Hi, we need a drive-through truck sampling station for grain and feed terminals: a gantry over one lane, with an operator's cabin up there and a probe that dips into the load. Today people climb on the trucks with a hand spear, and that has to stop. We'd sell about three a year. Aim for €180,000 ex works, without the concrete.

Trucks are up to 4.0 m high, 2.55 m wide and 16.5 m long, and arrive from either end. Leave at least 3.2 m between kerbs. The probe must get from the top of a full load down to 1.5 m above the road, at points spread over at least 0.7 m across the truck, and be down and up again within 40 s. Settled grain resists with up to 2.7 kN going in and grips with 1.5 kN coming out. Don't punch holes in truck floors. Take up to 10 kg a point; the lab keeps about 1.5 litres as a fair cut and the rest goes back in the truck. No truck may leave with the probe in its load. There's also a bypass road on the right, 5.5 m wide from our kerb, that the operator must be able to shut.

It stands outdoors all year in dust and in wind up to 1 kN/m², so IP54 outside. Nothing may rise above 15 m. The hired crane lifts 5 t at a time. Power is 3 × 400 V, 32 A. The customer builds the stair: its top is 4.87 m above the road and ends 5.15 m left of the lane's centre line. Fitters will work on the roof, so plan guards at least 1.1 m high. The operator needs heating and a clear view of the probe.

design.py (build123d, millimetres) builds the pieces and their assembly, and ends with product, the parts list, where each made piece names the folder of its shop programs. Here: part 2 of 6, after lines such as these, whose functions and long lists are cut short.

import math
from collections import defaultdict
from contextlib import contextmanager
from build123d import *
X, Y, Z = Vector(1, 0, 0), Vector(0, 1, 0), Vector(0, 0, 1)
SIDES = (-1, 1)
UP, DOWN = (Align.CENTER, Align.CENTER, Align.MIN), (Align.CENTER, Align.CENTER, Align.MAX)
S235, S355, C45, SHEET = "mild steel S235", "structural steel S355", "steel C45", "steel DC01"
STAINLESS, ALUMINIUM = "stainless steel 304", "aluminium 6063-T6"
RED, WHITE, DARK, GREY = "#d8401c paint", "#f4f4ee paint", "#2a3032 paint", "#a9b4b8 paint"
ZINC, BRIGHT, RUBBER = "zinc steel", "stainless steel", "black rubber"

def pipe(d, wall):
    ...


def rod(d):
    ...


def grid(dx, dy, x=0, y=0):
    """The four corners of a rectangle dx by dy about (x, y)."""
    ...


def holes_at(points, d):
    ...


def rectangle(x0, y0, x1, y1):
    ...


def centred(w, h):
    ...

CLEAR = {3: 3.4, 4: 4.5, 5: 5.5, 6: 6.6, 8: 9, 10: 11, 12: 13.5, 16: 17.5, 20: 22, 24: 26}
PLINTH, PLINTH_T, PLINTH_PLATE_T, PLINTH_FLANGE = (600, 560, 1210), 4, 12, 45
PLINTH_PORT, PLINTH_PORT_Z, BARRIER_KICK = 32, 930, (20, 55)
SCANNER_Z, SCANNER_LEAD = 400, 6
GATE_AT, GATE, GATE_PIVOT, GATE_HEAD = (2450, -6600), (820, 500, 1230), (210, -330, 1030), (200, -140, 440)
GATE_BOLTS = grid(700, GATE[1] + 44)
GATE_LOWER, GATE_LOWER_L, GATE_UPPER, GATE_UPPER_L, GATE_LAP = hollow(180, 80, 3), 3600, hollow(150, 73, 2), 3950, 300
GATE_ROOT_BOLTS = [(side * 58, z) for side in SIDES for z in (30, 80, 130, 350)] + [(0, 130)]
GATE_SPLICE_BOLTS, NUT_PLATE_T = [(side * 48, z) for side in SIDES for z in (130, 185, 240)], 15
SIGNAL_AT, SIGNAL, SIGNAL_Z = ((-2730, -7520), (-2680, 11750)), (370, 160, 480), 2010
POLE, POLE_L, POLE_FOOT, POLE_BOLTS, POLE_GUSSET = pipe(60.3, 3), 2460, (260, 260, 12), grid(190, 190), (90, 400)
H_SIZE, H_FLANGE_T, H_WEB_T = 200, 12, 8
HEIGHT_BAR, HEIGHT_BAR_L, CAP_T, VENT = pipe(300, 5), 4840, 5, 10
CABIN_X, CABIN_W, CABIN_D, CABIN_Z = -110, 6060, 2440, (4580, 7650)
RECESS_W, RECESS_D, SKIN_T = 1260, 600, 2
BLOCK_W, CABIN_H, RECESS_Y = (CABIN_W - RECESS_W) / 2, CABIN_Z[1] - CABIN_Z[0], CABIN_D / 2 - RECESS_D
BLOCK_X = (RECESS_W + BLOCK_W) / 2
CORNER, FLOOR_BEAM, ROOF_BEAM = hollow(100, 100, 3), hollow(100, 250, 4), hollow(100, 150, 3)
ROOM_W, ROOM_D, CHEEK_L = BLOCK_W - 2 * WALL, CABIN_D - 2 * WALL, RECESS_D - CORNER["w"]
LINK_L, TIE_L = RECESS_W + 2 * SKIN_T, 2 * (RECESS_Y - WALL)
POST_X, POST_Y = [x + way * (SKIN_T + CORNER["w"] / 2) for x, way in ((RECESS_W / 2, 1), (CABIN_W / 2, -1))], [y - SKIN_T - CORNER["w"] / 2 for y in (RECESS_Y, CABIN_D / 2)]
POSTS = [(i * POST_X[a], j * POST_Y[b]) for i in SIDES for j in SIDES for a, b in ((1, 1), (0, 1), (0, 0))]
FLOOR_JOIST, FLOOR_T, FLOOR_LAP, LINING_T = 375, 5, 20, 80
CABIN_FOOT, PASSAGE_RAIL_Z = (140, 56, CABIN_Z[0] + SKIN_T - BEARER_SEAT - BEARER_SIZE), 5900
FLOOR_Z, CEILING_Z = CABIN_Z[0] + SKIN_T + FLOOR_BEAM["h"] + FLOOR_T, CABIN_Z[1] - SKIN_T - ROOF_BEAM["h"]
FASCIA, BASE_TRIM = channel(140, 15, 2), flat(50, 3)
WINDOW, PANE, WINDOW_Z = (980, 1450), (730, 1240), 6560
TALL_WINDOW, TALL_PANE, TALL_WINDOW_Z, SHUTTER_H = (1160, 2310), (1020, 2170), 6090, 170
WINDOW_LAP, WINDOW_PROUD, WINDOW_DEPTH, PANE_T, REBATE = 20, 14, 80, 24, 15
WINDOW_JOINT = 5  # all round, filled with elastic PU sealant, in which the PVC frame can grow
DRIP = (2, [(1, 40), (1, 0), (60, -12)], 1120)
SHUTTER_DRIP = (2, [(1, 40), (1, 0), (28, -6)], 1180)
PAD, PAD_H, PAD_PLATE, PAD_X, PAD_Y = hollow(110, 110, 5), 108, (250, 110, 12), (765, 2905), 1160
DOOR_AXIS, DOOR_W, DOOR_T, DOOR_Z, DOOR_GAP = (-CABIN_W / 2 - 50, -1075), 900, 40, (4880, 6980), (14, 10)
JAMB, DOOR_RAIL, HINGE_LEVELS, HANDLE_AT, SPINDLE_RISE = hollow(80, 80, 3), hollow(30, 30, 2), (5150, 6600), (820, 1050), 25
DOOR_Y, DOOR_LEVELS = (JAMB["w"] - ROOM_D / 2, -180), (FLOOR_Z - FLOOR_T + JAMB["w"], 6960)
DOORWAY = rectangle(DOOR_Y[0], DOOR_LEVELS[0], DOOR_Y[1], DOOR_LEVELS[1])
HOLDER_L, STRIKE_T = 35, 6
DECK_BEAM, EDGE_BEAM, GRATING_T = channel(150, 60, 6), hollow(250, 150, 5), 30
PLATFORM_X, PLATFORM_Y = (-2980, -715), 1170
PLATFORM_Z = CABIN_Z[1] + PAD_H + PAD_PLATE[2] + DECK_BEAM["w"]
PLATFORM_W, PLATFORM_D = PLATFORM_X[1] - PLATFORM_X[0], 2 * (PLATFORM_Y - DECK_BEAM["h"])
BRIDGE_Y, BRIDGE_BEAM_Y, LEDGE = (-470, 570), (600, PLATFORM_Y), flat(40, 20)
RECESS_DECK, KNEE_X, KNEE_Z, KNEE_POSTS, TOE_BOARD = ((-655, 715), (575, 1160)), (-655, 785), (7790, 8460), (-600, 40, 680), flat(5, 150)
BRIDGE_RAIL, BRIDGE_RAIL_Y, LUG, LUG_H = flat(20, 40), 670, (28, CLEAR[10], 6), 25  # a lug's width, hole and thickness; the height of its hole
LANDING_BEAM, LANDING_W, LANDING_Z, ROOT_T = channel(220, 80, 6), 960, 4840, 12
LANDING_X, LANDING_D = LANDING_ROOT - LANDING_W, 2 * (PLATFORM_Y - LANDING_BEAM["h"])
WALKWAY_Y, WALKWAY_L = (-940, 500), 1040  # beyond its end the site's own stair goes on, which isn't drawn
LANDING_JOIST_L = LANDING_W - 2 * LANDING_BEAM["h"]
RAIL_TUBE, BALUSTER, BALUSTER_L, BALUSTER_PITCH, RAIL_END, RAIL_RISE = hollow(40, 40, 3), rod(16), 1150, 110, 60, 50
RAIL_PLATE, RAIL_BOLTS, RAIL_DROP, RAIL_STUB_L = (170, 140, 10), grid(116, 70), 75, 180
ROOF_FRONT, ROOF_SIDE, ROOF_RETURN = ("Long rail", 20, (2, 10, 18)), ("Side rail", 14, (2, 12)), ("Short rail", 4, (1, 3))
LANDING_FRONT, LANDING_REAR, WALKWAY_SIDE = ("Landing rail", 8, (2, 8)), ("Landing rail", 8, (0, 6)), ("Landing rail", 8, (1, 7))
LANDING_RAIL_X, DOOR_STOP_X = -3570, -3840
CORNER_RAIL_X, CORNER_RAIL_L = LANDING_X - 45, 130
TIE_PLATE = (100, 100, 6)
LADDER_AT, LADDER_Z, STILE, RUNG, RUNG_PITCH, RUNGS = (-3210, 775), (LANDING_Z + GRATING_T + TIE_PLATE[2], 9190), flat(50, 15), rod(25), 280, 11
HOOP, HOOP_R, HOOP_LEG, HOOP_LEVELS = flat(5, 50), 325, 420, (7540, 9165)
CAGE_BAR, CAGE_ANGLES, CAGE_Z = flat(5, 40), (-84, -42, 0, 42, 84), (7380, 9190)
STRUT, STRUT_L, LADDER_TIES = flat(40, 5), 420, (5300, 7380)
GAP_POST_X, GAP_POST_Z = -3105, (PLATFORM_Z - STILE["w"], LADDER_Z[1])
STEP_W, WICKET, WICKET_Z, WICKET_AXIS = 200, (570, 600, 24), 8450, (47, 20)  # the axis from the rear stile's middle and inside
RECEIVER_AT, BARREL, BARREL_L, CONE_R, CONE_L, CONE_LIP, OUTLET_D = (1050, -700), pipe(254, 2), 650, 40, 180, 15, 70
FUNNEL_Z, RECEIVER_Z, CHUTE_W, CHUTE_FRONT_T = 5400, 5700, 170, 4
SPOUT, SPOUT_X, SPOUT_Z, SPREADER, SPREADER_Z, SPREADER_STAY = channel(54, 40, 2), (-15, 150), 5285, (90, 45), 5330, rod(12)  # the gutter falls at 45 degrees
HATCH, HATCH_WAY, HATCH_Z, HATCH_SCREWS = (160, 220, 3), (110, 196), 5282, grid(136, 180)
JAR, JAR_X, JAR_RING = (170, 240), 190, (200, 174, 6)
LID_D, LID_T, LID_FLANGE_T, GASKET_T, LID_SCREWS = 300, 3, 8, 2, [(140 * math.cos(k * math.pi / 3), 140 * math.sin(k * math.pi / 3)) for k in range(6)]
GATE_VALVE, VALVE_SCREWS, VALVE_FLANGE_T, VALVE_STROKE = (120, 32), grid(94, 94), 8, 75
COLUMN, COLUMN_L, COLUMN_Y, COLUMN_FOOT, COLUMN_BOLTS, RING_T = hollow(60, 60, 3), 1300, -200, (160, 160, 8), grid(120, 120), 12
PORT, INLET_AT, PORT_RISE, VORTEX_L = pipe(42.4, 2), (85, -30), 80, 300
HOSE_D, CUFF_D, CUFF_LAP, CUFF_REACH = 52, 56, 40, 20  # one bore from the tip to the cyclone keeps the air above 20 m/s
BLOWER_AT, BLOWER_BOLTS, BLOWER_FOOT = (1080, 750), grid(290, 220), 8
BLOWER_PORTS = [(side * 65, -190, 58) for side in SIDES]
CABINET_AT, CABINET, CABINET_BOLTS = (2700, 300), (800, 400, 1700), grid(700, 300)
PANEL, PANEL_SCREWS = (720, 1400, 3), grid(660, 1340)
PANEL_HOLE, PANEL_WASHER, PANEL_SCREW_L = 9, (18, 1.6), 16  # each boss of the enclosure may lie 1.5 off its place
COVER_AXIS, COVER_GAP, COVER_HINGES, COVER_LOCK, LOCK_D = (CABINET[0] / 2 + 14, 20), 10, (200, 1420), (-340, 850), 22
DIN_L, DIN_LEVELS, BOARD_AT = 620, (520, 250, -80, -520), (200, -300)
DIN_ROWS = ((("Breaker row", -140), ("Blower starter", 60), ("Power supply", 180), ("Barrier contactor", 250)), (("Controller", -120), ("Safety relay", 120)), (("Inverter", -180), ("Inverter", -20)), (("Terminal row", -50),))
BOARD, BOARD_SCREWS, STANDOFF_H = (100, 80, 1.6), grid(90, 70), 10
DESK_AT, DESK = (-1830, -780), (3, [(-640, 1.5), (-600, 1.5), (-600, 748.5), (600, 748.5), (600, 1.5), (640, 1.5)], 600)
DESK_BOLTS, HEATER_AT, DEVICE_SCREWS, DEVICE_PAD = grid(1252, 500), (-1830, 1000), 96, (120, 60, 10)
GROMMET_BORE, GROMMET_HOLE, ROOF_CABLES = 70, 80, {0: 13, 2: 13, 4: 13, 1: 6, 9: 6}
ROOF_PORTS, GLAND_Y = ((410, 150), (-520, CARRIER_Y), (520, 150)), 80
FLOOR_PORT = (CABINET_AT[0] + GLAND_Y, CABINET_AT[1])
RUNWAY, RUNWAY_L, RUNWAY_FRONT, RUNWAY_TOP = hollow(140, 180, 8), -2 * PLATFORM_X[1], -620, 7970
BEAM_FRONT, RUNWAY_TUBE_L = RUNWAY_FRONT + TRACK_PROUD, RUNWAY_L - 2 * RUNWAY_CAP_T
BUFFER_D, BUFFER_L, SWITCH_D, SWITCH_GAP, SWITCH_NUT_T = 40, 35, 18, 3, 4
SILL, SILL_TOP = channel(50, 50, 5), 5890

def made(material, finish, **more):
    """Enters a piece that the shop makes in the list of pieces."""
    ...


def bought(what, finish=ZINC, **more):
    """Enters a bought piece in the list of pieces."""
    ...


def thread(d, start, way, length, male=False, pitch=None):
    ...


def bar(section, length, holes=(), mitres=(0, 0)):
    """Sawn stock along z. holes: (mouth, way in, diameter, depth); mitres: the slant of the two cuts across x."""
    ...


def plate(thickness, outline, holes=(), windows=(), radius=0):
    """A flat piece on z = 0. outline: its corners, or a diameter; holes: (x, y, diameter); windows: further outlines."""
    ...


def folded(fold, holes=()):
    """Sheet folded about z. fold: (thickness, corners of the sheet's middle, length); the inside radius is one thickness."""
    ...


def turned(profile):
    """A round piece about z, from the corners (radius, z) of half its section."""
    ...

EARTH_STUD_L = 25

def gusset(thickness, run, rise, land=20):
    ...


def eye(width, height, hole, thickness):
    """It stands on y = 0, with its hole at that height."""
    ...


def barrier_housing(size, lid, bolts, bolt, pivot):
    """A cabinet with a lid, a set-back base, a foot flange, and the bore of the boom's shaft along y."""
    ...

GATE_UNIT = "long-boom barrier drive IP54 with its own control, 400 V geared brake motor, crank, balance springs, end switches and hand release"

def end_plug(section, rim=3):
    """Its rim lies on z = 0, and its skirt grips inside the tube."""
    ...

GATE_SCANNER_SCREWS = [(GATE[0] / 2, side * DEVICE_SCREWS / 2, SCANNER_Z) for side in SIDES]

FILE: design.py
@bought(GATE_UNIT, RED, material=S235, grams=240000, threads=[thread(6, mouth, -X, 16) for mouth in GATE_SCANNER_SCREWS])
def make_gate_drive():
    with BuildPart() as part:
        add(barrier_housing(GATE, 250, GATE_BOLTS, 16, (GATE_PIVOT[0], -GATE[1] / 2, GATE_PIVOT[2])))
        with Locations(Plane((-10, -GATE[1] / 2, GATE[2] - 280), z_dir=-Y)):
            Cylinder(16, 10, align=UP)
        with Locations(*[Plane(mouth, z_dir=-X) for mouth in GATE_SCANNER_SCREWS]):
            Cylinder(3, 16, align=UP, mode=Mode.SUBTRACT)
    return part.part


TONGUE = (GATE_UPPER["w"], GATE_UPPER["h"], 400)


@bought(GATE_UNIT, "#5c7478 paint", material=S235, grams=70000, threads=[thread(12, (x, -TONGUE[1] / 2, GATE_HEAD[2] + z), Y, 30) for x, z in GATE_ROOT_BOLTS])
def make_gate_head():
    """The counterweighted head about its pivot, with the tongue that the boom is bolted on."""
    w, low, high = GATE_HEAD
    with BuildPart() as part:
        with BuildSketch(Plane.YZ):
            Polygon((50, low), (50, high), (-50, high), (-190, high - 180), (-190, low), align=None)
        extrude(amount=w / 2, both=True)
        with Locations((0, 0, high)):
            Box(*TONGUE, align=UP)
        with Locations(Plane.XZ):
            Cylinder(25, -GATE_PIVOT[1] - GATE[1] / 2 + 199.9, align=DOWN)
        with Locations(*[Plane((x, -TONGUE[1] / 2, high + z), z_dir=Y) for x, z in GATE_ROOT_BOLTS]):
            Cylinder(6, 30, align=UP, mode=Mode.SUBTRACT)
    return part.part


@made(ALUMINIUM, WHITE)
def make_gate_boom():
    bolts = GATE_ROOT_BOLTS + [(x, GATE_LOWER_L - GATE_LAP + z) for x, z in GATE_SPLICE_BOLTS]
    return bar(GATE_LOWER, GATE_LOWER_L, [((x, -GATE_LOWER["h"] / 2, z), Y, CLEAR[12], GATE_LOWER["wall"] + 1) for x, z in bolts])


@made(ALUMINIUM, WHITE)
def make_gate_tip():
    return bar(GATE_UPPER, GATE_UPPER_L, [((x, -GATE_UPPER["h"] / 2, z), Y, CLEAR[12], GATE_UPPER["wall"] + 1) for x, z in GATE_SPLICE_BOLTS])


@made(S235, ZINC)
def make_nut_plate():
    """Inside the boom's splice."""
    (x, low), (_, high) = GATE_SPLICE_BOLTS[0], GATE_SPLICE_BOLTS[-1]
    return plate(NUT_PLATE_T, rectangle(x - 19, low - 25, 19 - x, high + 25), holes_at(GATE_SPLICE_BOLTS, 12), radius=5)


@made(S235, WHITE)
def make_pole_foot():
    return plate(POLE_FOOT[2], centred(*POLE_FOOT[:2]), [(0, 0, 40), *holes_at(POLE_BOLTS, CLEAR[16])], radius=10)


SIGNAL_BOLTS, LEAD_DROP, SLEEVE, SLEEVE_L = (80, 400), 130, pipe(21.3, 3.2), 62


@made(S235, WHITE)
def make_signal_pole():
    outlet = ((-POLE["d"] / 2, 0, SIGNAL_Z - LEAD_DROP), X, 14, 2 * POLE["wall"])
    return bar(POLE, POLE_L, [outlet, *[((0, -POLE["d"] / 2, SIGNAL_Z + z), Y, SLEEVE["d"] + 0.2, POLE["d"]) for z in SIGNAL_BOLTS]])


@made(S235, WHITE)
def make_pole_sleeve():
    """Keeps a bolt from crushing the pole."""
    return bar(SLEEVE, SLEEVE_L)


@made(S235, WHITE)
def make_pole_gusset():
    return gusset(H_WEB_T, *POLE_GUSSET, land=10)


SIGNAL_X = 40 - SIGNAL[0] / 2


@bought("traffic signal, red and green LED, IP55, 24 V, with side bracket for either hand", GREY, material="PC", grams=5500, threads=[thread(12, (0, -SLEEVE_L / 2, z), -Y, 20) for z in SIGNAL_BOLTS])
def make_signal():
    """About its pole; the lamps look along +y, and four screw heads stand on its back."""
    w, d, h = SIGNAL
    back = -SLEEVE_L / 2
    with BuildPart() as part:
        with Locations((SIGNAL_X, back - 25, 0)):
            Box(w, 25, h, align=(Align.CENTER, Align.MIN, Align.MIN))
        with Locations((SIGNAL_X - 45, back, 0)):
            Box(w - 110, d - 25, h, align=(Align.CENTER, Align.MIN, Align.MIN))
        with Locations(*[Plane((SIGNAL_X - 45, back + d - 25, z), z_dir=Y) for z in (h / 4, 3 * h / 4)]):
            Cylinder(110, 60, align=UP)
            with Locations((0, 0, 10)):
                Cylinder(104, 60, align=UP, mode=Mode.SUBTRACT)
        with Locations(*[Plane((x, back - 25, z), z_dir=-Y) for x, z in grid(230, 260, SIGNAL_X, h / 2)]):
            Cone(7, 4, 4, align=UP)
        with Locations(*[Plane((0, back, z), z_dir=-Y) for z in SIGNAL_BOLTS]):
            Cylinder(6, 20, align=UP, mode=Mode.SUBTRACT)
    return part.part


# ---------------------------------------------------------------- cabin frame

@made(S235, WHITE)
def make_corner_post():
    return bar(CORNER, CABIN_H - 2 * SKIN_T)


@made(S235, WHITE)
def make_floor_front_beam():
    return bar(FLOOR_BEAM, ROOM_W)


@made(S235, WHITE)
def make_floor_joist():
    return bar(FLOOR_BEAM, ROOM_D)


@made(S235, WHITE)
def make_floor_cheek_beam():
    return bar(FLOOR_BEAM, CHEEK_L)


@made(S235, WHITE)
def make_floor_link_beam():
    return bar(FLOOR_BEAM, LINK_L)


@made(S235, WHITE)
def make_floor_tie():
    return bar(FLOOR_BEAM, TIE_L)


@made(S235, WHITE)
def make_roof_front_beam():
    return bar(ROOF_BEAM, ROOM_W)


@made(S235, WHITE)
def make_roof_joist():
    return bar(ROOF_BEAM, ROOM_D)


@made(S235, WHITE)
def make_roof_cheek_beam():
    return bar(ROOF_BEAM, CHEEK_L)


@made(S235, WHITE)
def make_roof_link_beam():
    return bar(ROOF_BEAM, LINK_L)


@made(S235, WHITE)
def make_roof_tie():
    return bar(ROOF_BEAM, TIE_L)


@made(S235, WHITE)
def make_cabin_foot():
    """Under a front beam: the cabin stands on four, which are welded to the bearers."""
    return plate(CABIN_FOOT[2], centred(*CABIN_FOOT[:2]), radius=3)


@made(S235, WHITE)
def make_root_plate():
    """Welded all round to the end joist and its posts; the landing is welded to it."""
    return plate(ROOT_T, rectangle(SKIN_T - CABIN_D / 2, CABIN_Z[0], CABIN_D / 2 - SKIN_T, LANDING_Z))


@made(S235, RED)
def make_passage_rail():
    """Keeps people off a tall window."""
    return bar(RAIL_TUBE, 2 * POST_X[0] + RAIL_TUBE["w"])


def shifted(points, at):
    return [(x + at[0], y + at[1]) for x, y in points]


def foot_screws(at):
    return [(at[0] + side * DEVICE_SCREWS / 2, at[1]) for side in SIDES]


def floor_outline(side):
    """It lies on a beam all round."""
    return rectangle(side * POST_X[0], -POST_Y[1], side * (BLOCK_X + ROOM_W / 2 + FLOOR_LAP), POST_Y[1])[::side]


POST_WAYS = [shifted(centred(CORNER["w"] + 2, CORNER["h"] + 2), spot) for spot in POSTS]
CHUTE_WAY = shifted(centred(CHUTE_W + 2, CHUTE_W + 2), RECEIVER_AT)
COLUMN_SCREWS = shifted(COLUMN_BOLTS, (RECEIVER_AT[0], RECEIVER_AT[1] + COLUMN_Y))
CABINET_SCREWS = shifted([(y, x) for x, y in CABINET_BOLTS], CABINET_AT)
FLOOR_BOLTS = {-1: shifted(DESK_BOLTS, DESK_AT), 1: COLUMN_SCREWS + CABINET_SCREWS + shifted(BLOWER_BOLTS, BLOWER_AT)}


@made(S235, GREY)
def make_left_floor():
    return plate(FLOOR_T, floor_outline(-1), holes_at(FLOOR_BOLTS[-1], CLEAR[8]) + holes_at(foot_screws(HEATER_AT), CLEAR[6]), POST_WAYS)


@made(S235, GREY)
def make_right_floor():
    return plate(FLOOR_T, floor_outline(1), [(*FLOOR_PORT, GROMMET_HOLE), *holes_at(FLOOR_BOLTS[1], CLEAR[8])], [CHUTE_WAY, *POST_WAYS])


@made(S235, GREY)
def make_floor_pad():
    """Under the floor: gives a bolt its thread."""
    return plate(DEVICE_PAD[2], centred(60, 60), [(0, 0, 8)], radius=3)


@made(S235, GREY)
def make_middle_floor():
    return plate(FLOOR_T, centred(2 * POST_X[0], TIE_L + 2 * FLOOR_LAP), windows=POST_WAYS)


# ---------------------------------------------------------------- cabin skin; y is the product's z on the walls
# Every sheet but the recess walls comes from coil 1250 wide: a wide face has a seam down its middle. All seams and corners are welded tight.

def wall_outline(left, right, foot=CABIN_Z[0]):
    return rectangle(left, foot, right, CABIN_Z[1])


def window_hole(size, z):
    return shifted(centred(*[side - 2 * (WINDOW_LAP - WINDOW_JOINT) for side in size]), (0, z))


@made(SHEET, WHITE)
def make_front_wall():
    return plate(SKIN_T, wall_outline(0, BLOCK_W / 2), windows=[window_hole(WINDOW, WINDOW_Z)])


@made(SHEET, WHITE)
def make_end_wall():
    return plate(SKIN_T, wall_outline(0, CABIN_D / 2 - SKIN_T))


@made(SHEET, WHITE)
def make_door_wall():
    return plate(SKIN_T, wall_outline(SKIN_T - CABIN_D / 2, 0, LANDING_Z), windows=[DOORWAY])


@made(SHEET, WHITE)
def make_ladder_wall():
    return plate(SKIN_T, wall_outline(0, CABIN_D / 2 - SKIN_T, LANDING_Z))


@made(SHEET, WHITE)
def make_cheek_wall():
    return plate(SKIN_T, wall_outline((SKIN_T - RECESS_D) / 2, (RECESS_D - SKIN_T) / 2))


@made(SHEET, WHITE)
def make_recess_wall():
    return plate(SKIN_T, wall_outline(-LINK_L / 2, LINK_L / 2), windows=[window_hole(TALL_WINDOW, TALL_WINDOW_Z)])


LID_W = BLOCK_W / 2 - SKIN_T
BLOCK_LID, MIDDLE_LID = centred(LID_W, CABIN_D - 2 * SKIN_T), centred(LINK_L, 2 * (RECESS_Y - SKIN_T))
SOFFIT = centred(LID_W, CABIN_D - 2 * (SKIN_T + CABIN_FOOT[1] + 2))  # it leaves the front beams' edges bare for the feet
UNDERSIDE = "#6d7a62 paint"


@made(SHEET, WHITE)
def make_block_roof():
    return plate(SKIN_T, BLOCK_LID)


@made(SHEET, WHITE)
def make_middle_roof():
    return plate(SKIN_T, MIDDLE_LID, holes_at(ROOF_PORTS, GROMMET_HOLE))


@made(SHEET, UNDERSIDE)
def make_left_soffit():
    return plate(SKIN_T, SOFFIT)


@made(SHEET, UNDERSIDE)
def make_middle_soffit():
    return plate(SKIN_T, MIDDLE_LID)


@made(SHEET, UNDERSIDE)
def make_right_soffit():
    return plate(SKIN_T, shifted(SOFFIT, (BLOCK_X - LID_W / 2, 0)), windows=[CHUTE_WAY])


@made(SHEET, UNDERSIDE)
def make_port_soffit():
    return plate(SKIN_T, shifted(SOFFIT, (BLOCK_X + LID_W / 2, 0)), [(*FLOOR_PORT, GROMMET_HOLE)])


@made(SHEET, WHITE)
def make_front_fascia():
    """It ends flush with the recess, in which the mast runs."""
    return bar(FASCIA, BLOCK_W + FASCIA["h"])


@made(SHEET, WHITE)
def make_end_fascia():
    return bar(FASCIA, CABIN_D)


@made(SHEET, WHITE)
def make_recess_fascia():
    return bar(FASCIA, RECESS_W)


@made(S235, WHITE)
def make_base_trim():
    return bar(BASE_TRIM, BLOCK_W)


@made(SHEET, WHITE)
def make_drip_edge():
    return folded(DRIP)


@made(SHEET, WHITE)
def make_shutter_drip():
    return folded(SHUTTER_DRIP)


@made(S235, WHITE)
def make_roof_pad():
    """It drains at its foot."""
    return bar(PAD, PAD_H, [((PAD["w"] / 2, 0, VENT), -X, VENT, PAD["wall"] + 1)])


@made(S235, WHITE)
def make_pad_plate():
    return plate(PAD_PLATE[2], centred(*PAD_PLATE[:2]), radius=PAD["r"])


@made(S355, WHITE)
def make_sill_guide():
    """Toes down. It is set to the hanging mast's rollers, and then welded in."""
    return bar(SILL, RECESS_W)


def window(size, pane, shutter=0):
    """A frame with its sash, the outside toward +z; it laps over the wall, which lies under z = 0."""
    with BuildPart() as part:
        Box(*size, WINDOW_PROUD, align=UP)
        Box(size[0] - 2 * WINDOW_LAP, size[1] - 2 * WINDOW_LAP, WINDOW_DEPTH, align=DOWN)
        with Locations((0, 0, 2)):
            Box((size[0] + pane[0]) / 2, (size[1] + pane[1]) / 2, WINDOW_PROUD, align=UP, mode=Mode.SUBTRACT)
        Box(*pane, 3 * WINDOW_DEPTH, mode=Mode.SUBTRACT)
        with Locations((0, 0, -REBATE)):
            Box(pane[0] + 2 * REBATE, pane[1] + 2 * REBATE, WINDOW_DEPTH, align=DOWN, mode=Mode.SUBTRACT)
        if shutter:
            with Locations((0, (size[1] + shutter) / 2)):
                Box(size[0], shutter, WINDOW_PROUD + 6, align=UP)
    return part.part


def glazing(pane):
    return plate(PANE_T, centred(pane[0] + 2 * REBATE - 2, pane[1] + 2 * REBATE - 2))


GLASS = "#4a93b8 glass"


@bought("PVC window frame 980 x 1450", "white plastic", material="PVC", grams=19000)
def make_window_frame():
    return window(WINDOW, PANE)


@bought("PVC window frame 1160 x 2310 with shutter box", "white plastic", material="PVC", grams=31000)
def make_tall_frame():
    return window(TALL_WINDOW, TALL_PANE, SHUTTER_H)


@bought("insulating glass 4-16-4, 758 x 1268", GLASS, material="glass", grams=19500)
def make_window_pane():
    return glazing(PANE)


@bought("insulating safety glass, 8 laminated, 12 air, 4 toughened, 1048 x 2198", GLASS, material="glass", grams=70000)
def make_tall_pane():
    return glazing(TALL_PANE)


LINING = "stone wool lining panel 80, steel faced, cut to size"  # it bears the site welds on the skin


def lining(width, windows=()):
    return plate(LINING_T, rectangle(2 - width / 2, FLOOR_Z + 2, width / 2 - 2, CEILING_Z - 2), windows=windows)


@bought(LINING + " for a window", WHITE, material="stone wool", grams=54000)
def make_front_lining():
    return lining(ROOM_W, [window_hole(WINDOW, WINDOW_Z)])


@bought(LINING + " for a wall", WHITE, material="stone wool", grams=71000)
def make_end_lining():
    return lining(ROOM_D)


@bought(LINING + " for a door", WHITE, material="stone wool", grams=43000)
def make_door_lining():
    half, jamb, lintel = ROOM_D / 2 - 2, DOOR_Y[1] + JAMB["w"] + 2, DOOR_LEVELS[1] + JAMB["w"] + 2
    return plate(LINING_T, [(jamb, FLOOR_Z + 2), (half, FLOOR_Z + 2), (half, CEILING_Z - 2), (-half, CEILING_Z - 2), (-half, lintel), (jamb, lintel)])


@bought(LINING + " for a recess", WHITE, material="stone wool", grams=16000)
def make_cheek_lining():
    return lining(CHEEK_L)


CEILING_W = (ROOM_W - CORNER["w"]) / 2


@bought(LINING + " for a ceiling", WHITE, material="stone wool", grams=28000)
def make_ceiling_lining():
    return plate(LINING_T, centred(CEILING_W - 4, ROOM_D - 4))


def abreast(k):
    """The place of the k-th cable in a bundle: twelve in a ring, and three within."""
    r, angle = (26, 30 * k) if k < 12 else (8, 120 * k)
    return (X * r).rotate(Axis.Z, angle)


def grommet(holes, hole=GROMMET_HOLE, sheet=SKIN_T):
    """For a sheet on z = 0."""  # groove and holes are drawn as stretched by the sheet and by what passes
    seat = hole / 2
    with BuildPart() as part:
        add(turned([(0, -4), (seat + 3, -4), (seat + 3, 0), (seat, 0), (seat, sheet), (seat + 6, sheet), (seat + 6, sheet + 5), (0, sheet + 5)]))
        for at, d in holes:
            with Locations(at):
                Hole(d / 2)
    return part.part


@bought("rubber membrane grommet for hole 32", "grey rubber", material="rubber EPDM", grams=12)
def make_plinth_grommet():
    return grommet([((0, 0), SCANNER_LEAD + 0.2)], PLINTH_PORT, PLINTH_T)


@bought("rubber grommet, bore 70", RUBBER, material="rubber EPDM", grams=45)
def make_grommet():
    return grommet([((0, 0), GROMMET_BORE)])


@bought("rubber sealing grommet for hose 52", RUBBER, material="rubber EPDM", grams=60)
def make_hose_grommet():
    return grommet([((0, 0), HOSE_D + 0.2)])


@bought("rubber cable entry with five pierced membranes, IP66", RUBBER, material="rubber EPDM", grams=75)
def make_cable_entry():
    return grommet([(abreast(k), d + 0.2) for k, d in ROOF_CABLES.items()])


# ---------------------------------------------------------------- door; it stands open along +x from its hinge, the outside toward +y

DOOR_X = (DOOR_GAP[0], DOOR_GAP[0] + DOOR_W)
DOOR_LEAF = (SKIN_T, [(DOOR_X[0] + 1, -DOOR_GAP[1] - DOOR_T), (DOOR_X[0] + 1, -DOOR_GAP[1] - 1), (DOOR_X[1] - 1, -DOOR_GAP[1] - 1), (DOOR_X[1] - 1, -DOOR_GAP[1] - DOOR_T)], DOOR_Z[1] - DOOR_Z[0])
HANDLE_SCREWS = [(HANDLE_AT[0], HANDLE_AT[1] + z) for z in (-50, 60)]


@made(SHEET, "#f1eedf paint")
def make_door_leaf():
    spindle = ((HANDLE_AT[0], -DOOR_GAP[1] - 1, HANDLE_AT[1] + SPINDLE_RISE), Y, 14)
    return folded(DOOR_LEAF, [spindle, *[((x, -DOOR_GAP[1] - 1, z), Y, CLEAR[6]) for x, z in HANDLE_SCREWS]])


@made(S235, "#f1eedf paint")
def make_door_rail():
    """Stiffens the leaf's top and foot."""
    return bar(DOOR_RAIL, DOOR_W - 4 * SKIN_T)


JAMB_FOOT, LATCH_DEPTH, LATCH_D = DOOR_LEVELS[0] - JAMB["w"], 16, 14
JAMB_L, LATCH_Z = DOOR_LEVELS[1] + JAMB["w"] - JAMB_FOOT, DOOR_Z[0] + HANDLE_AT[1] + SPINDLE_RISE


@made(S235, WHITE)
def make_hinge_jamb():
    return bar(JAMB, JAMB_L)


@made(S235, WHITE)
def make_lock_jamb():
    """The lock's bolt falls into its hole."""
    keeper = (LATCH_DEPTH - JAMB["w"] / 2, -JAMB["h"] / 2, LATCH_Z - JAMB_FOOT)
    return bar(JAMB, JAMB_L, [(keeper, Y, LATCH_D, JAMB["wall"] + 1)])


@bought("weld-on strike plate with lead-in lip", ZINC, material=S235, grams=190)
def make_strike_plate():
    """On the jamb, about its hole: the bolt rides up the lip from -x, and the lock's case stands 4 off."""
    with BuildPart() as part:
        with BuildSketch():
            Polygon((-30, 0), (-30, -1), (-12, -STRIKE_T), (24, -STRIKE_T), (24, 0), align=None)
        extrude(amount=45, both=True)
        with Locations(Plane.XZ):
            Hole(LATCH_D / 2)
    return part.part


@made(S235, WHITE)
def make_door_header():
    """Lintel and threshold."""
    return bar(JAMB, DOOR_Y[1] - DOOR_Y[0])


@bought("weld-on hinge 120 with stand-off", WHITE, material=S235, grams=330)
def make_hinge_pin():
    with BuildPart() as part:
        Cylinder(10, 60, align=UP)
        Box(-CABIN_W / 2 - DOOR_AXIS[0], 20, 60, align=(Align.MAX, Align.CENTER, Align.MIN))
        Cylinder(4.96, 110, align=UP)
    return part.part


@bought("weld-on hinge 120 with stand-off", WHITE, material=S235, grams=200)
def make_hinge_knuckle():
    with BuildPart() as part:
        with Locations((0, 0, 60)):
            Cylinder(10, 60, align=UP)
            with Locations((6, 0)):
                Box(DOOR_GAP[0] - 6, 36, 60, align=(Align.MIN, Align.MAX, Align.MIN))
            Cylinder(5, 54, align=UP, mode=Mode.SUBTRACT)
    return part.part


@bought("door lever with plate and cylinder", DARK, material="aluminium A380", grams=600, threads=[thread(6, (0, z - HANDLE_AT[1], 0), Z, 12) for _, z in HANDLE_SCREWS])
def make_door_handle():
    with BuildPart() as part:
        with BuildSketch():
            SlotOverall(180, 40, rotation=90)
        extrude(amount=14)
        with Locations((0, SPINDLE_RISE)):
            Cylinder(10, 60, align=UP)
        with Locations((50, SPINDLE_RISE, 52)):
            Box(125, 20, 16)
        with Locations(*[(0, z - HANDLE_AT[1]) for _, z in HANDLE_SCREWS]):
            Cylinder(3, 12, align=UP, mode=Mode.SUBTRACT)
    return part.part


@bought("rim lock with sprung bolt, throw 14, and inside lever, which always opens", DARK, material=SHEET, grams=900)
def make_door_lock():
    """On the leaf's inside, with the door's edge toward +x."""  # its sprung bolt is drawn back, and the spindle is left out
    with BuildPart() as part:
        with Locations((20, 5)):
            Box(90, 150, 4, align=UP)
        with Locations((42, SPINDLE_RISE)):
            Box(46, 100, DOOR_T + LATCH_DEPTH + 10, align=UP)
        with Locations((0, SPINDLE_RISE)):
            Cylinder(10, 90, align=UP)
        with Locations((-50, SPINDLE_RISE, 82)):
            Box(125, 20, 16)
        with Locations(*[(0, z - HANDLE_AT[1]) for _, z in HANDLE_SCREWS]):
            Hole(CLEAR[6] / 2)
    return part.part


RAIL_OFF = RAIL_PLATE[2] + RAIL_TUBE["w"] / 2
DOOR_STOP_L = DOOR_AXIS[1] + DOOR_GAP[1] - HOLDER_L + PLATFORM_Y + RAIL_PLATE[2]


@made(S235, RED)
def make_door_stop():
    return bar(rod(25), DOOR_STOP_L, [((0, 0, DOOR_STOP_L), -Z, 8, 16)])


@bought("magnetic door holder 100 N in a rubber buffer, with M8 stud", RUBBER, material="rubber", grams=110, threads=[thread(8, (0, 0, 0), -Z, 10, male=True)])
def make_door_holder():
    """Holds the open leaf against the wind."""
    return buffer(BUFFER_D, HOLDER_L, 8, 10)


# ---------------------------------------------------------------- platform, landing and walkway

def rail_length(railing):
    return railing[1] * BALUSTER_PITCH + 2 * RAIL_END


def post_places(railing):
    """Where its posts stand, from its middle."""
    return [(k - railing[1] / 2) * BALUSTER_PITCH for k in railing[2]]


def rail_beam(section, length, *railings):
    """A channel that is drilled for the plates of railings: (railing, its middle from the channel's middle). Its top is toward +x."""
    top = section["w"] / 2 - RAIL_DROP
    spots = [length / 2 - middle - x for railing, middle in railings for x in post_places(railing)]
    return bar(section, length, [((top + up, 0, spot + along), Y, CLEAR[10], section["wall"]) for spot in spots for along, up in RAIL_BOLTS])


SIDE_RAIL_Y = PLATFORM_Y + 5 - rail_length(ROOF_SIDE) / 2
RETURN_Y = PLATFORM_Y + 5 - rail_length(ROOF_RETURN) / 2
LANDING_OFFSET = LANDING_RAIL_X - LANDING_X - LANDING_W / 2


@made(S235, RED)
def make_platform_front():
    return rail_beam(DECK_BEAM, PLATFORM_W, (ROOF_FRONT, 0))


@made(S235, RED)
def make_platform_end():
    return rail_beam(DECK_BEAM, PLATFORM_D, (ROOF_SIDE, SIDE_RAIL_Y))


@made(S235, RED)
def make_platform_inner():
    return rail_beam(DECK_BEAM, PLATFORM_D, (ROOF_RETURN, -RETURN_Y), (ROOF_RETURN, RETURN_Y))


@made(S235, RED)
def make_platform_joist():
    return bar(DECK_BEAM, PLATFORM_D)


@made(S235, RED)
def make_bridge_beam():
    return bar(DECK_BEAM, RUNWAY_L)


@made(S355, RED)
def make_bridge_ledge():
    """On the runway's back: bears the front ends of the grating's bars."""
    return bar(LEDGE, RUNWAY_TUBE_L)


@made(S235, RED)
def make_edge_beam():
    return bar(EDGE_BEAM, 2 * (PLATFORM_Y - CAP_T))


@made(S235, RED)
def make_edge_cap():
    return plate(CAP_T, centred(EDGE_BEAM["w"], EDGE_BEAM["h"]), [(0, 15 - EDGE_BEAM["h"] / 2, VENT)], radius=EDGE_BEAM["r"])


@made(S235, WHITE)
def make_landing_front():
    return rail_beam(LANDING_BEAM, LANDING_W, (LANDING_FRONT, LANDING_OFFSET))


@made(S235, WHITE)
def make_landing_rear():
    return rail_beam(LANDING_BEAM, LANDING_W, (LANDING_REAR, -LANDING_OFFSET))


@made(S235, WHITE)
def make_landing_outer():
    return rail_beam(LANDING_BEAM, LANDING_D, (ROOF_RETURN, -RETURN_Y))


@made(S235, WHITE)
def make_landing_ledger():
    return bar(LANDING_BEAM, LANDING_D)


@made(S235, WHITE)
def make_landing_joist():
    """Takes the walkway's bending on to the cabin."""
    return bar(LANDING_BEAM, LANDING_JOIST_L)


@made(S235, "#4c5e58 paint")
def make_walkway_beam():
    return rail_beam(LANDING_BEAM, WALKWAY_L, (WALKWAY_SIDE, 0))


@made(S235, "#4c5e58 paint")
def make_walkway_end():
    return bar(LANDING_BEAM, WALKWAY_Y[1] - WALKWAY_Y[0] - 2 * LANDING_BEAM["h"])


def grating(w, d, ports=()):
    """Bearing bars along y."""  # only every third bar is drawn
    bars, cells, web = round(w / 100), round(d / 550), 8
    with BuildPart() as part:
        with BuildSketch():
            Rectangle(w, d)
            with GridLocations((w - web) / bars, (d - web) / cells, bars, cells):
                Rectangle((w - web) / bars - web, (d - web) / cells - web, mode=Mode.SUBTRACT)
            for x, y in ports:
                with Locations((x, y)):
                    Circle(GROMMET_HOLE / 2 + web)
                    Circle(GROMMET_HOLE / 2, mode=Mode.SUBTRACT)
        extrude(amount=GRATING_T)
    return part.part


BRIDGE_MID = sum(BRIDGE_Y) / 2


@bought("galvanised grating 30, 2330 x 2255", ZINC, material=S235, grams=118000)
def make_roof_grating():
    """It is laid with its bars across the joist."""
    return grating(2 * PLATFORM_Y - 10, PLATFORM_W - 10)


@bought("galvanised grating 30, 1436 x 1040", ZINC, material=S235, grams=34000)
def make_bridge_grating():
    return grating(RUNWAY_L + 6, BRIDGE_Y[1] - BRIDGE_Y[0], shifted(ROOF_PORTS, (0, -BRIDGE_MID)))


@bought("galvanised grating 30, 1370 x 585", ZINC, material=S235, grams=18000)
def make_recess_grating():
    """Decks the rear recess over, behind the bridge's rail."""
    return grating(*[high - low for low, high in RECESS_DECK])


@bought("galvanised grating tread 30, 200 x 650", ZINC, material=S235, grams=3500)
def make_step_grating():
    """From the top rung to the platform."""
    return grating(STEP_W, 2 * HOOP_R)


@bought("galvanised grating 30, 950 x 2330", ZINC, material=S235, grams=50000)
def make_landing_grating():
    return grating(LANDING_W - 10, 2 * PLATFORM_Y - 10)


@bought("galvanised grating 30, 1030 x 1430", ZINC, material=S235, grams=33000)
def make_walkway_grating():
    return grating(WALKWAY_L - 10, WALKWAY_Y[1] - WALKWAY_Y[0] - 10)


# ---------------------------------------------------------------- railings and ladder

@made(S235, RED)
def make_long_rail():
    return bar(RAIL_TUBE, rail_length(ROOF_FRONT))


@made(S235, RED)
def make_side_rail():
    return bar(RAIL_TUBE, rail_length(ROOF_SIDE))


@made(S235, RED)
def make_landing_rail():
    return bar(RAIL_TUBE, rail_length(LANDING_FRONT))


@made(S235, RED)
def make_short_rail():
    return bar(RAIL_TUBE, rail_length(ROOF_RETURN))


@bought("ribbed end plug for tube 40 x 40", "#d8401c plastic", material="LDPE", grams=7)
def make_rail_plug():
    return end_plug(RAIL_TUBE, 2)


@made(S235, RED)
def make_baluster():
    return bar(BALUSTER, BALUSTER_L)


@made(S235, RED)
def make_rail_post():
    return bar(RAIL_TUBE, BALUSTER_L)


@made(S235, RED)
def make_rail_stub():
    return bar(RAIL_TUBE, RAIL_STUB_L)


@made(S235, RED)
def make_rail_foot():
    return bar(RAIL_TUBE, RAIL_RISE)


@made(S235, RED)
def make_rail_plate():
    return plate(RAIL_PLATE[2], centred(*RAIL_PLATE[:2]), holes_at(RAIL_BOLTS, CLEAR[10]), radius=5)


@made(S235, RED)
def make_knee_post():
    return bar(RAIL_TUBE, KNEE_Z[1] - KNEE_Z[0])


@made(S235, RED)
def make_knee_rail():
    """At the deck's rear edge, 500 behind the bridge's rail."""
    return bar(RAIL_TUBE, KNEE_X[1] - KNEE_X[0])


@made(S235, RED)
def make_corner_rail():
    """Two, with a baluster between them, shut the corner between the railings of landing and walkway."""
    return bar(RAIL_TUBE, CORNER_RAIL_L)


@made(S235, RED)
def make_gap_post():
    """Stands on each side of the ladder's head, between stile and railing."""
    return bar(RAIL_TUBE, GAP_POST_Z[1] - GAP_POST_Z[0])


@made(S235, RED)
def make_toe_board():
    return bar(TOE_BOARD, RECESS_DECK[0][1] - RECESS_DECK[0][0])


EDGE_BEAM_X = EDGE_BEAM["w"] / 2 - PLATFORM_X[1]

RIGHT_RAIL_X, TOP_RAIL_Z = EDGE_BEAM_X - 30, PLATFORM_Z + RAIL_RISE + BALUSTER_L + 1.5 * RAIL_TUBE["h"]
BRIDGE_GAP = (PLATFORM_X[1] + RAIL_OFF + RAIL_TUBE["w"] / 2, RIGHT_RAIL_X - RAIL_TUBE["w"] / 2)
BRIDGE_RAIL_L, BRIDGE_RAIL_END = BRIDGE_GAP[1] - BRIDGE_GAP[0] - 4, LUG_H - 2  # it clears the railings by 2 at each end


@made(S235, RED)
def make_rail_lug():
    return eye(LUG[0], LUG_H, *LUG[1:])


@made(S235, RED)
def make_bridge_rail():
    """One lies along each side of the bridge. The front one is unbolted to lift the mast's head plate off."""
    w = BRIDGE_RAIL["w"]
    return bar(BRIDGE_RAIL, BRIDGE_RAIL_L, [((-w / 2, 0, z), X, CLEAR[10], w) for z in (BRIDGE_RAIL_END, BRIDGE_RAIL_L - BRIDGE_RAIL_END)])


@made(S235, RED)
def make_stile():
    return bar(STILE, LADDER_Z[1] - LADDER_Z[0])


@made(S235, RED)
def make_rung():
    return bar(RUNG, 2 * (HOOP_R - STILE["h"]))


@made(S235, RED)
def make_ladder_tie():
    return bar(STILE, -CABIN_W / 2 - TIE_PLATE[2] - LADDER_AT[0] - STILE["w"] / 2)


@made(S235, RED)
def make_tie_plate():
    """Spreads the ladder's load on the wall's skin and on the grating."""
    return plate(TIE_PLATE[2], centred(*TIE_PLATE[:2]), radius=5)


@made(S235, RED)
def make_platform_tie():
    return bar(STILE, PLATFORM_X[0] - LADDER_AT[0] - STILE["w"] / 2)


@made(S235, RED)
def make_hoop():
    """About its centre, open toward +x."""
    r = HOOP_R + HOOP["w"] / 2
    with BuildPart() as part:
        with BuildLine() as path:
            Line((HOOP_LEG, -r), (0, -r))
            ThreePointArc((0, -r), (-r, 0), (0, r))
            Line((0, r), (HOOP_LEG, r))
        with BuildSketch(Plane((HOOP_LEG, -r, 0), x_dir=Y, z_dir=X)):
            Rectangle(HOOP["w"], HOOP["h"])
        sweep(path=path.wire())
    return part.part


@made(S235, RED)
def make_cage_bar():
    return bar(CAGE_BAR, CAGE_Z[1] - CAGE_Z[0])


@made(S235, RED)
def make_cage_strut():
    return bar(STRUT, STRUT_L, mitres=(45, -45))


WICKET_AT = (LADDER_AT[0] + WICKET_AXIS[0], LADDER_AT[1] + HOOP_R - STILE["h"] - WICKET_AXIS[1])
WICKET_UNIT = "self-closing ladder gate 600 with spring hinge, weld-on"


@bought(WICKET_UNIT, RED, material=S235, grams=3200)
def make_wicket_hinge():
    """About the pin; its back, toward -x, lies on a stile and stops the open leaf."""
    _, h, t = WICKET
    with BuildPart() as part:
        with Locations((-WICKET_AXIS[1], -60, -10)):
            Box(WICKET_AXIS[1] - t / 2, 100, h + 20.2, align=Align.MIN)
        with Locations((-2, 0, -5), (-2, 0, h + 5.2)):
            Box(t + 4, t, 10)
        Cylinder(4.96, h + 1, align=UP)
    return part.part


@bought(WICKET_UNIT, RED, material=S235, grams=3000)
def make_wicket_leaf():
    """Shut, it lies along +x."""  # its spring lies inside the post, and its tubes are drawn solid
    w, h, t = WICKET
    with BuildPart() as part:
        with BuildSketch(Plane.XZ):
            Polygon(*rectangle(5, 0, w, h), align=None)
            Polygon(*rectangle(5, t, w - t, h - t), align=None, mode=Mode.SUBTRACT)
        extrude(amount=t / 2, both=True)
        Cylinder(t / 2 - 1, h, align=UP)
        Hole(5)
    return part.part


# ---------------------------------------------------------------- sample receiver and divider

CONE_T, CONE_BEND, BARREL_R = BARREL["wall"], 5, BARREL["d"] / 2
CONE_INSIDE = [(0, 0), (CONE_R, 0), (BARREL_R - CONE_T, CONE_L), (BARREL_R - CONE_T, CONE_L + CONE_LIP)]


@made(STAINLESS, BRIGHT)
def make_cone():
    """The foot of the cyclone; a second one is the funnel."""
    step = CONE_T * math.tan(math.atan2(BARREL_R - CONE_T - CONE_R, CONE_L) / 2)
    foot = CONE_T * math.tan(math.atan2(CONE_L, BARREL_R - CONE_T - CONE_R) / 2)
    with BuildPart() as part:
        with BuildSketch(Plane.XZ):
            with BuildLine():
                inside = FilletPolyline((OUTLET_D / 2, 0), *CONE_INSIDE[1:], radius=CONE_BEND)
                outside = FilletPolyline((OUTLET_D / 2, -CONE_T), (CONE_R + foot, -CONE_T), (BARREL_R, CONE_L - step), (BARREL_R, CONE_L + CONE_LIP), radius=CONE_BEND + CONE_T)
                for end in (0, 1):
                    Line(inside @ end, outside @ end)
            make_face()
        revolve(axis=Axis.Z)
    return part.part


@made(STAINLESS, BRIGHT)
def make_barrel():
    return bar(BARREL, BARREL_L)


@made(STAINLESS, BRIGHT)
def make_barrel_lid():
    """It is unscrewed to clean the cyclone."""
    return plate(LID_T, LID_D, holes_at([(0, 0), INLET_AT], PORT["d"] + 0.4) + holes_at(LID_SCREWS, CLEAR[6]))


@made(STAINLESS, BRIGHT)
def make_lid_flange():
    return plate(LID_FLANGE_T, LID_D, [(0, 0, 2 * (BARREL_R - CONE_T)), *holes_at(LID_SCREWS, 6)])


@bought("flat gasket 300 x 250 x 2.5 with six holes, food grade", RUBBER, material="rubber EPDM", grams=60)
def make_lid_gasket():
    return plate(GASKET_T, LID_D, [(0, 0, 2 * (BARREL_R - CONE_T)), *holes_at(LID_SCREWS, CLEAR[6])])  # drawn as squeezed


@made(STAINLESS, BRIGHT)
def make_vortex_tube():
    return bar(PORT, VORTEX_L)


INLET_PATH = (130, 75, 65)  # straight, radius and angle of its bend


@made(STAINLESS, BRIGHT)
def make_inlet_tube():
    """Comes down through the lid, and turns the stream along the wall."""
    straight, radius, angle = INLET_PATH
    with BuildPart() as part:
        with BuildLine(Plane.YZ) as path:
            line = Line((0, straight), (0, 0))
            JernArc(line @ 1, line % 1, radius, angle)
        with BuildSketch(Plane.XY.offset(straight)):
            Circle(PORT["d"] / 2)
            Circle(PORT["d"] / 2 - PORT["wall"], mode=Mode.SUBTRACT)
        sweep(path=path.wire())
    return part.part


@made(STAINLESS, BRIGHT)
def make_valve_flange():
    return plate(VALVE_FLANGE_T, centred(GATE_VALVE[0], GATE_VALVE[0]), [(0, 0, OUTLET_D), *holes_at(VALVE_SCREWS, 8)], radius=8)


VALVE_UNIT = "knife gate valve DN70 with 24 V spring-return actuator"


@bought(VALVE_UNIT, "aluminium", material="aluminium A380", grams=2600)
def make_valve_body():
    w, h = GATE_VALVE
    with BuildPart() as part:
        with Locations((-w / 2, 0)):
            Box(w + VALVE_STROKE + 10, w, h, align=(Align.MIN, Align.CENTER, Align.MAX))
        with Locations(Plane((w / 2 + VALVE_STROKE + 10, 0, -h / 2), z_dir=X)):
            Cylinder(22, 150, align=UP)
        Hole(OUTLET_D / 2)
        with Locations(*VALVE_SCREWS):
            Hole(CLEAR[8] / 2)
        with Locations((-40, 0, -h / 2)):
            Box(80 + VALVE_STROKE, 80.1, 4.1, align=(Align.MIN, Align.CENTER, Align.CENTER), mode=Mode.SUBTRACT)
    return part.part


@bought(VALVE_UNIT, BRIGHT, material=STAINLESS, grams=200)
def make_valve_blade():
    return plate(4, centred(80, 80))


@made(STAINLESS, BRIGHT)
def make_column():
    return bar(COLUMN, COLUMN_L)


@bought("ribbed end plug for tube 60 x 60", "grey plastic", material="LDPE", grams=14)
def make_column_plug():
    return end_plug(COLUMN)


@made(STAINLESS, BRIGHT)
def make_column_foot():
    return plate(COLUMN_FOOT[2], centred(*COLUMN_FOOT[:2]), holes_at(COLUMN_BOLTS, CLEAR[8]), radius=8)


@made(STAINLESS, BRIGHT)
def make_support_ring():
    with BuildPart() as part:
        with BuildSketch():
            Circle(BARREL_R + 25)
            Rectangle(COLUMN["w"] - 2 * COLUMN["r"], -COLUMN_Y - COLUMN["h"] / 2, align=(Align.CENTER, Align.MAX))
            Circle(BARREL_R + 0.15, mode=Mode.SUBTRACT)
        extrude(amount=RING_T)
    return part.part


CHUTE_L = FUNNEL_Z - CONE_T - 2 * SKIN_T - CABIN_Z[0]
CHUTE = (SKIN_T, [(CHUTE_W / 2 - CHUTE_FRONT_T, 1 - CHUTE_W / 2), (1 - CHUTE_W / 2, 1 - CHUTE_W / 2), (1 - CHUTE_W / 2, CHUTE_W / 2 - 1), (CHUTE_W / 2 - CHUTE_FRONT_T, CHUTE_W / 2 - 1)], CHUTE_L)


@made(STAINLESS, BRIGHT)
def make_return_chute():
    """Takes what isn't kept back to the truck."""
    return folded(CHUTE)


@made(STAINLESS, BRIGHT)
def make_chute_front():
    """y is the product's z."""
    outline = rectangle(-CHUTE_W / 2, CABIN_Z[0], CHUTE_W / 2, CABIN_Z[0] + CHUTE_L)
    return plate(CHUTE_FRONT_T, outline, holes_at(shifted(HATCH_SCREWS, (0, HATCH_Z)), 4), [shifted(centred(*HATCH_WAY), (0, HATCH_Z))])


@made(STAINLESS, BRIGHT)
def make_chute_hatch():
    """Gutter and spreader come out with it, to be cleaned; y is the product's z."""
    half, sill = SPOUT["w"] / 2 + 0.1, SPOUT_Z - CHUTE_W / 2
    slot = rectangle(-half, sill - HATCH[2] - 0.1, half, sill + SPOUT["h"] * math.sqrt(2) + 0.1)
    return plate(HATCH[2], shifted(centred(*HATCH[:2]), (0, HATCH_Z)), holes_at(shifted(HATCH_SCREWS, (0, HATCH_Z)), CLEAR[4]), [slot], radius=5)


@made(STAINLESS, BRIGHT)
def make_chute_lid():
    return plate(2 * SKIN_T, centred(CHUTE_W, CHUTE_W), [(0, 0, OUTLET_D)])


@made(STAINLESS, BRIGHT)
def make_sample_spout():
    """A gutter four maize kernels wide: it takes a sector, about a sixth, of the curtain that falls from the spreader."""
    return bar(SPOUT, (SPOUT_X[1] - SPOUT_X[0]) * math.sqrt(2))


SPREADER_PROFILE = [(0, 0), (SPREADER[0] / 2, 0), (SPREADER[0] / 2, 2), (2, SPREADER[1]), (0, SPREADER[1])]
STAY_FOOT = SPOUT_Z + SPOUT["wall"] * math.sqrt(2)


@made(STAINLESS, BRIGHT)
def make_spreader():
    """Under the funnel: opens the whole stream, middle and rim alike, into an even ring."""
    return turned(SPREADER_PROFILE)


@made(STAINLESS, BRIGHT)
def make_spreader_stay():
    return bar(SPREADER_STAY, SPREADER_Z - STAY_FOOT, mitres=(-45, 0))


@bought("sample jar 5 l", "clear", material="PP", grams=290)
def make_sample_jar():
    r, h = JAR[0] / 2, JAR[1]
    return turned([(0, 0), (r - 4, 0), (r, 4), (r, h), (r - 2, h), (r - 2, 5), (r - 5, 2), (0, 2)])


@made(S235, GREY)
def make_jar_ring():
    """On the floor: keeps the jar under the gutter."""
    return plate(JAR_RING[2], JAR_RING[0], [(0, 0, JAR_RING[1])])


@bought("side channel blower 2.2 kW 400 V, with inlet filter, silencers and rubber mounts", GREY, material="aluminium A380", grams=36000)
def make_blower():
    """Its shaft lies along y; the two ports look toward -y."""
    with BuildPart() as part:
        Box(BLOWER_BOLTS[-1][0] * 2 + 30, BLOWER_BOLTS[-1][1] * 2 + 40, BLOWER_FOOT, align=UP)
        with Locations(*BLOWER_BOLTS):
            Hole(CLEAR[8] / 2)
        with Locations(Plane((0, 130, 215), z_dir=Y)):
            Cylinder(185, 110, align=UP)
        fillet(part.edges().filter_by(GeomType.CIRCLE).group_by(SortBy.RADIUS)[-1], 40)
        with Locations(Plane((0, 140, 215), z_dir=-Y)):
            Cylinder(88, 290, align=UP)
        with Locations((0, 0, 290)):
            Box(100, 100, 60, align=UP)
        with Locations(*[Plane(port, z_dir=Y) for port in BLOWER_PORTS]):
            Cylinder(PORT["d"] / 2, 50, align=UP)
            with Locations((0, 0, 50)):
                Cylinder(52, 290, align=UP)
    return part.part


def cuff(section):
    """The end of a hose, on a pipe that ends at z = 0; the band of its clip lies round it."""
    seat, bore, r = section["d"] / 2, PORT["d"] / 2 - PORT["wall"], CUFF_D / 2
    return turned([(seat, -CUFF_LAP), (r, -CUFF_LAP), (r, -30), (r + 1, -30), (r + 1, -18), (r, -18), (r, CUFF_REACH), (bore, CUFF_REACH), (bore, 1), (seat, 1)])


@bought("hose cuff with worm clip, hose 42 on pipe 42.4", RUBBER, material="PVC", grams=90)
def make_hose_cuff():
    return cuff(PORT)


# ---------------------------------------------------------------- controls

CABINET_WALL, PANEL_Z, PANEL_GAP = 2, 900, 25
KNOB_X, KNOB_D, FAN_D, FAN_LEVELS = -110, 40, 200, (250, 1450)
CASE_STUD, COVER_STUD = (CABINET[0] / 2 - CABINET_WALL, -100, 200), (280, 0, 200)


@bought("control enclosure 800 x 1700 x 400 with earth stud and two vent holes", "#d3d6d2 paint", material=SHEET, grams=52000,
        threads=[thread(6, (x, CABINET[1] / 2 - PANEL_GAP, PANEL_Z + z), Y, 15) for x, z in PANEL_SCREWS])
def make_enclosure():
    """Open toward -y."""
    w, d, h = CABINET
    with BuildPart() as part:
        Box(w, d, h, align=UP)
        with Locations((0, 8, 8)):
            Box(w - 2 * CABINET_WALL, d - 20, h - 8 - CABINET_WALL, align=UP, mode=Mode.SUBTRACT)
        with Locations((0, -d / 2, 30)):
            Box(w - 70, 40, h - 60, align=UP, mode=Mode.SUBTRACT)
        with Locations(*[Plane((x, d / 2 - PANEL_GAP, PANEL_Z + z), z_dir=Y) for x, z in PANEL_SCREWS]):
            Cylinder(8, PANEL_GAP - 1, align=UP)
            Cylinder(3, 15, align=UP, mode=Mode.SUBTRACT)
        with Locations(Plane(CASE_STUD, z_dir=-X)):
            Cylinder(4, EARTH_STUD_L, align=UP)
        with Locations(*CABINET_BOLTS):
            Hole(CLEAR[8] / 2, 8)
        with Locations((0, GLAND_Y)):
            Hole(GROMMET_HOLE / 2)
        with Locations(*[Plane((side * w / 2, 0, z), z_dir=X) for side, z in zip(SIDES, FAN_LEVELS)]):
            Cylinder(FAN_D / 2, 10, mode=Mode.SUBTRACT)
    return part.part


DIN_SCREWS = [(side * (DIN_L / 2 - 15), z) for z in DIN_LEVELS for side in SIDES]
STANDOFF_D = 4.2


@made("galvanised steel DX51D", ZINC)
def make_mounting_panel():
    holes = holes_at(PANEL_SCREWS, PANEL_HOLE) + holes_at(DIN_SCREWS, CLEAR[6]) + holes_at(shifted(BOARD_SCREWS, BOARD_AT), STANDOFF_D)
    return plate(PANEL[2], centred(*PANEL[:2]), holes, radius=5)


CABINET_COVER = (SKIN_T, [(x * (CABINET[0] / 2 + 3), y) for x, y in ((-1, 24), (-1, -1), (1, -1), (1, 24))], CABINET[2] - 2 * COVER_GAP)


@made(SHEET, "#d3d6d2 paint")
def make_cabinet_cover():
    """The cabinet's door."""
    holes = [(DIN_ROWS[0][0][1] + KNOB_X, PANEL_Z + DIN_LEVELS[0], KNOB_D + 6), (*COVER_LOCK, LOCK_D)]
    return folded(CABINET_COVER, [((x, -1, z - COVER_GAP), Y, d) for x, z, d in holes])


COVER_HINGE = "weld-on cabinet hinge 80 with a stop at 90 degrees"


@bought(COVER_HINGE, "#d3d6d2 paint", material=S235, grams=190)
def make_cover_pin():
    with BuildPart() as part:
        Cylinder(8, 40, align=UP)
        Cylinder(3.96, 75, align=UP)
        with Locations((CABINET[0] / 2 - COVER_AXIS[0], 5)):
            Box(18, 20, 40, align=Align.MIN)
            with Locations((0, 4)):
                Box(10, 16, 80, align=Align.MIN)
    return part.part


@bought(COVER_HINGE, "#d3d6d2 paint", material=S235, grams=100)
def make_cover_knuckle():
    with BuildPart() as part:
        with Locations((0, 0, 40)):
            Cylinder(8, 40, align=UP)
            Box(10, 8, 40, align=(Align.MAX, Align.MAX, Align.MIN))
            Box(20, 8, 40, align=(Align.MIN, Align.CENTER, Align.MIN))
            Cylinder(4, 37, align=UP, mode=Mode.SUBTRACT)
    return part.part


COVER_LOCK_UNIT, CAM_REACH = "quarter-turn lock with double-bit insert, detent spring and weld-in housing", 18.2


@bought(COVER_LOCK_UNIT, ZINC, material=S235, grams=90)
def make_lock_housing():
    """From behind through the door's sheet, which lies under z = 0."""
    r, back = LOCK_D / 2, -SKIN_T - CAM_REACH
    return turned([(6.05, 5), (r - 0.1, 5), (r - 0.1, -SKIN_T), (r + 4, -SKIN_T), (r + 4, back), (6.05, back)])


@bought(COVER_LOCK_UNIT, ZINC, material=S235, grams=50)
def make_lock_cam():
    """It hangs open; a quarter turn puts it behind the enclosure's frame."""
    with BuildPart() as part:
        with Locations((0, 0, 5)):
            Cylinder(6, 5 + SKIN_T + CAM_REACH, align=DOWN)
            Cylinder(8, 2, align=UP)
            Box(10, 3, 8, align=UP)
        with BuildSketch(Plane.XY.offset(-SKIN_T - CAM_REACH)):
            with Locations((0, -18)):
                SlotCenterToCenter(36, 18, rotation=90)
        extrude(amount=-4)
    return part.part


def wall_vent(depth):
    """Snaps into a round hole of the enclosure's wall, which lies under z = 0."""
    r = FAN_D / 2
    with BuildPart() as part:
        add(turned([(r - 3, -depth), (r - 1, -depth), (r - 1, -8), (r + 0.5, -CABINET_WALL), (r, -CABINET_WALL), (r, 0), (r + 12, 0), (r + 12, 8), (r - 3, 8)]))
        with BuildSketch():
            with GridLocations(0, 11, 1, 18):
                Rectangle(FAN_D, 2)
            Circle(r, mode=Mode.INTERSECT)
        extrude(amount=8)
    return part.part


@bought("filter fan 200, 24 V 12 W", "#d3d6d2 plastic", material="ABS", grams=900)
def make_filter_fan():
    with BuildPart() as part:
        add(wall_vent(50))
        with Locations((0, 0, 2)):
            Cylinder(32, 48, align=DOWN)
    return part.part


@bought("outlet filter 200", "#d3d6d2 plastic", material="ABS", grams=250)
def make_outlet_filter():
    return wall_vent(15)


DIN_W, DIN_H = 35, 7.5  # EN 60715


@bought("DIN rail 35 x 7.5, 620 long", ZINC, material=SHEET, grams=200)
def make_din_rail():
    with BuildPart() as part:
        Box(DIN_L, 27, DIN_H, align=UP)
        with Locations((0, 0, DIN_H)):
            Box(DIN_L, DIN_W, 1, align=DOWN)
        with Locations((0, 0, 1)):
            Box(DIN_L, 25, DIN_H, align=UP, mode=Mode.SUBTRACT)
        with GridLocations(DIN_L - 30, 0, 2, 1):
            Hole(CLEAR[6] / 2)
    return part.part


def din_device(w, h, d):
    """A module on the top of a DIN rail, z = 0: two catches reach behind the rail's lips, and terminal rows lie above and below."""
    with BuildPart() as part:
        Box(w, h, 0.7 * d, align=UP)
        Box(w, 0.55 * h, d, align=UP)
        for side in SIDES:
            with BuildSketch(Plane.YZ):
                Polygon(*[(side * (DIN_W / 2 + y), z) for y, z in ((0, 0), (0, -1), (-0.6, -1), (0.4, -5), (1.6, -5), (1.6, 0))], align=None)
            extrude(amount=w / 2 - 2, both=True)
    return part.part
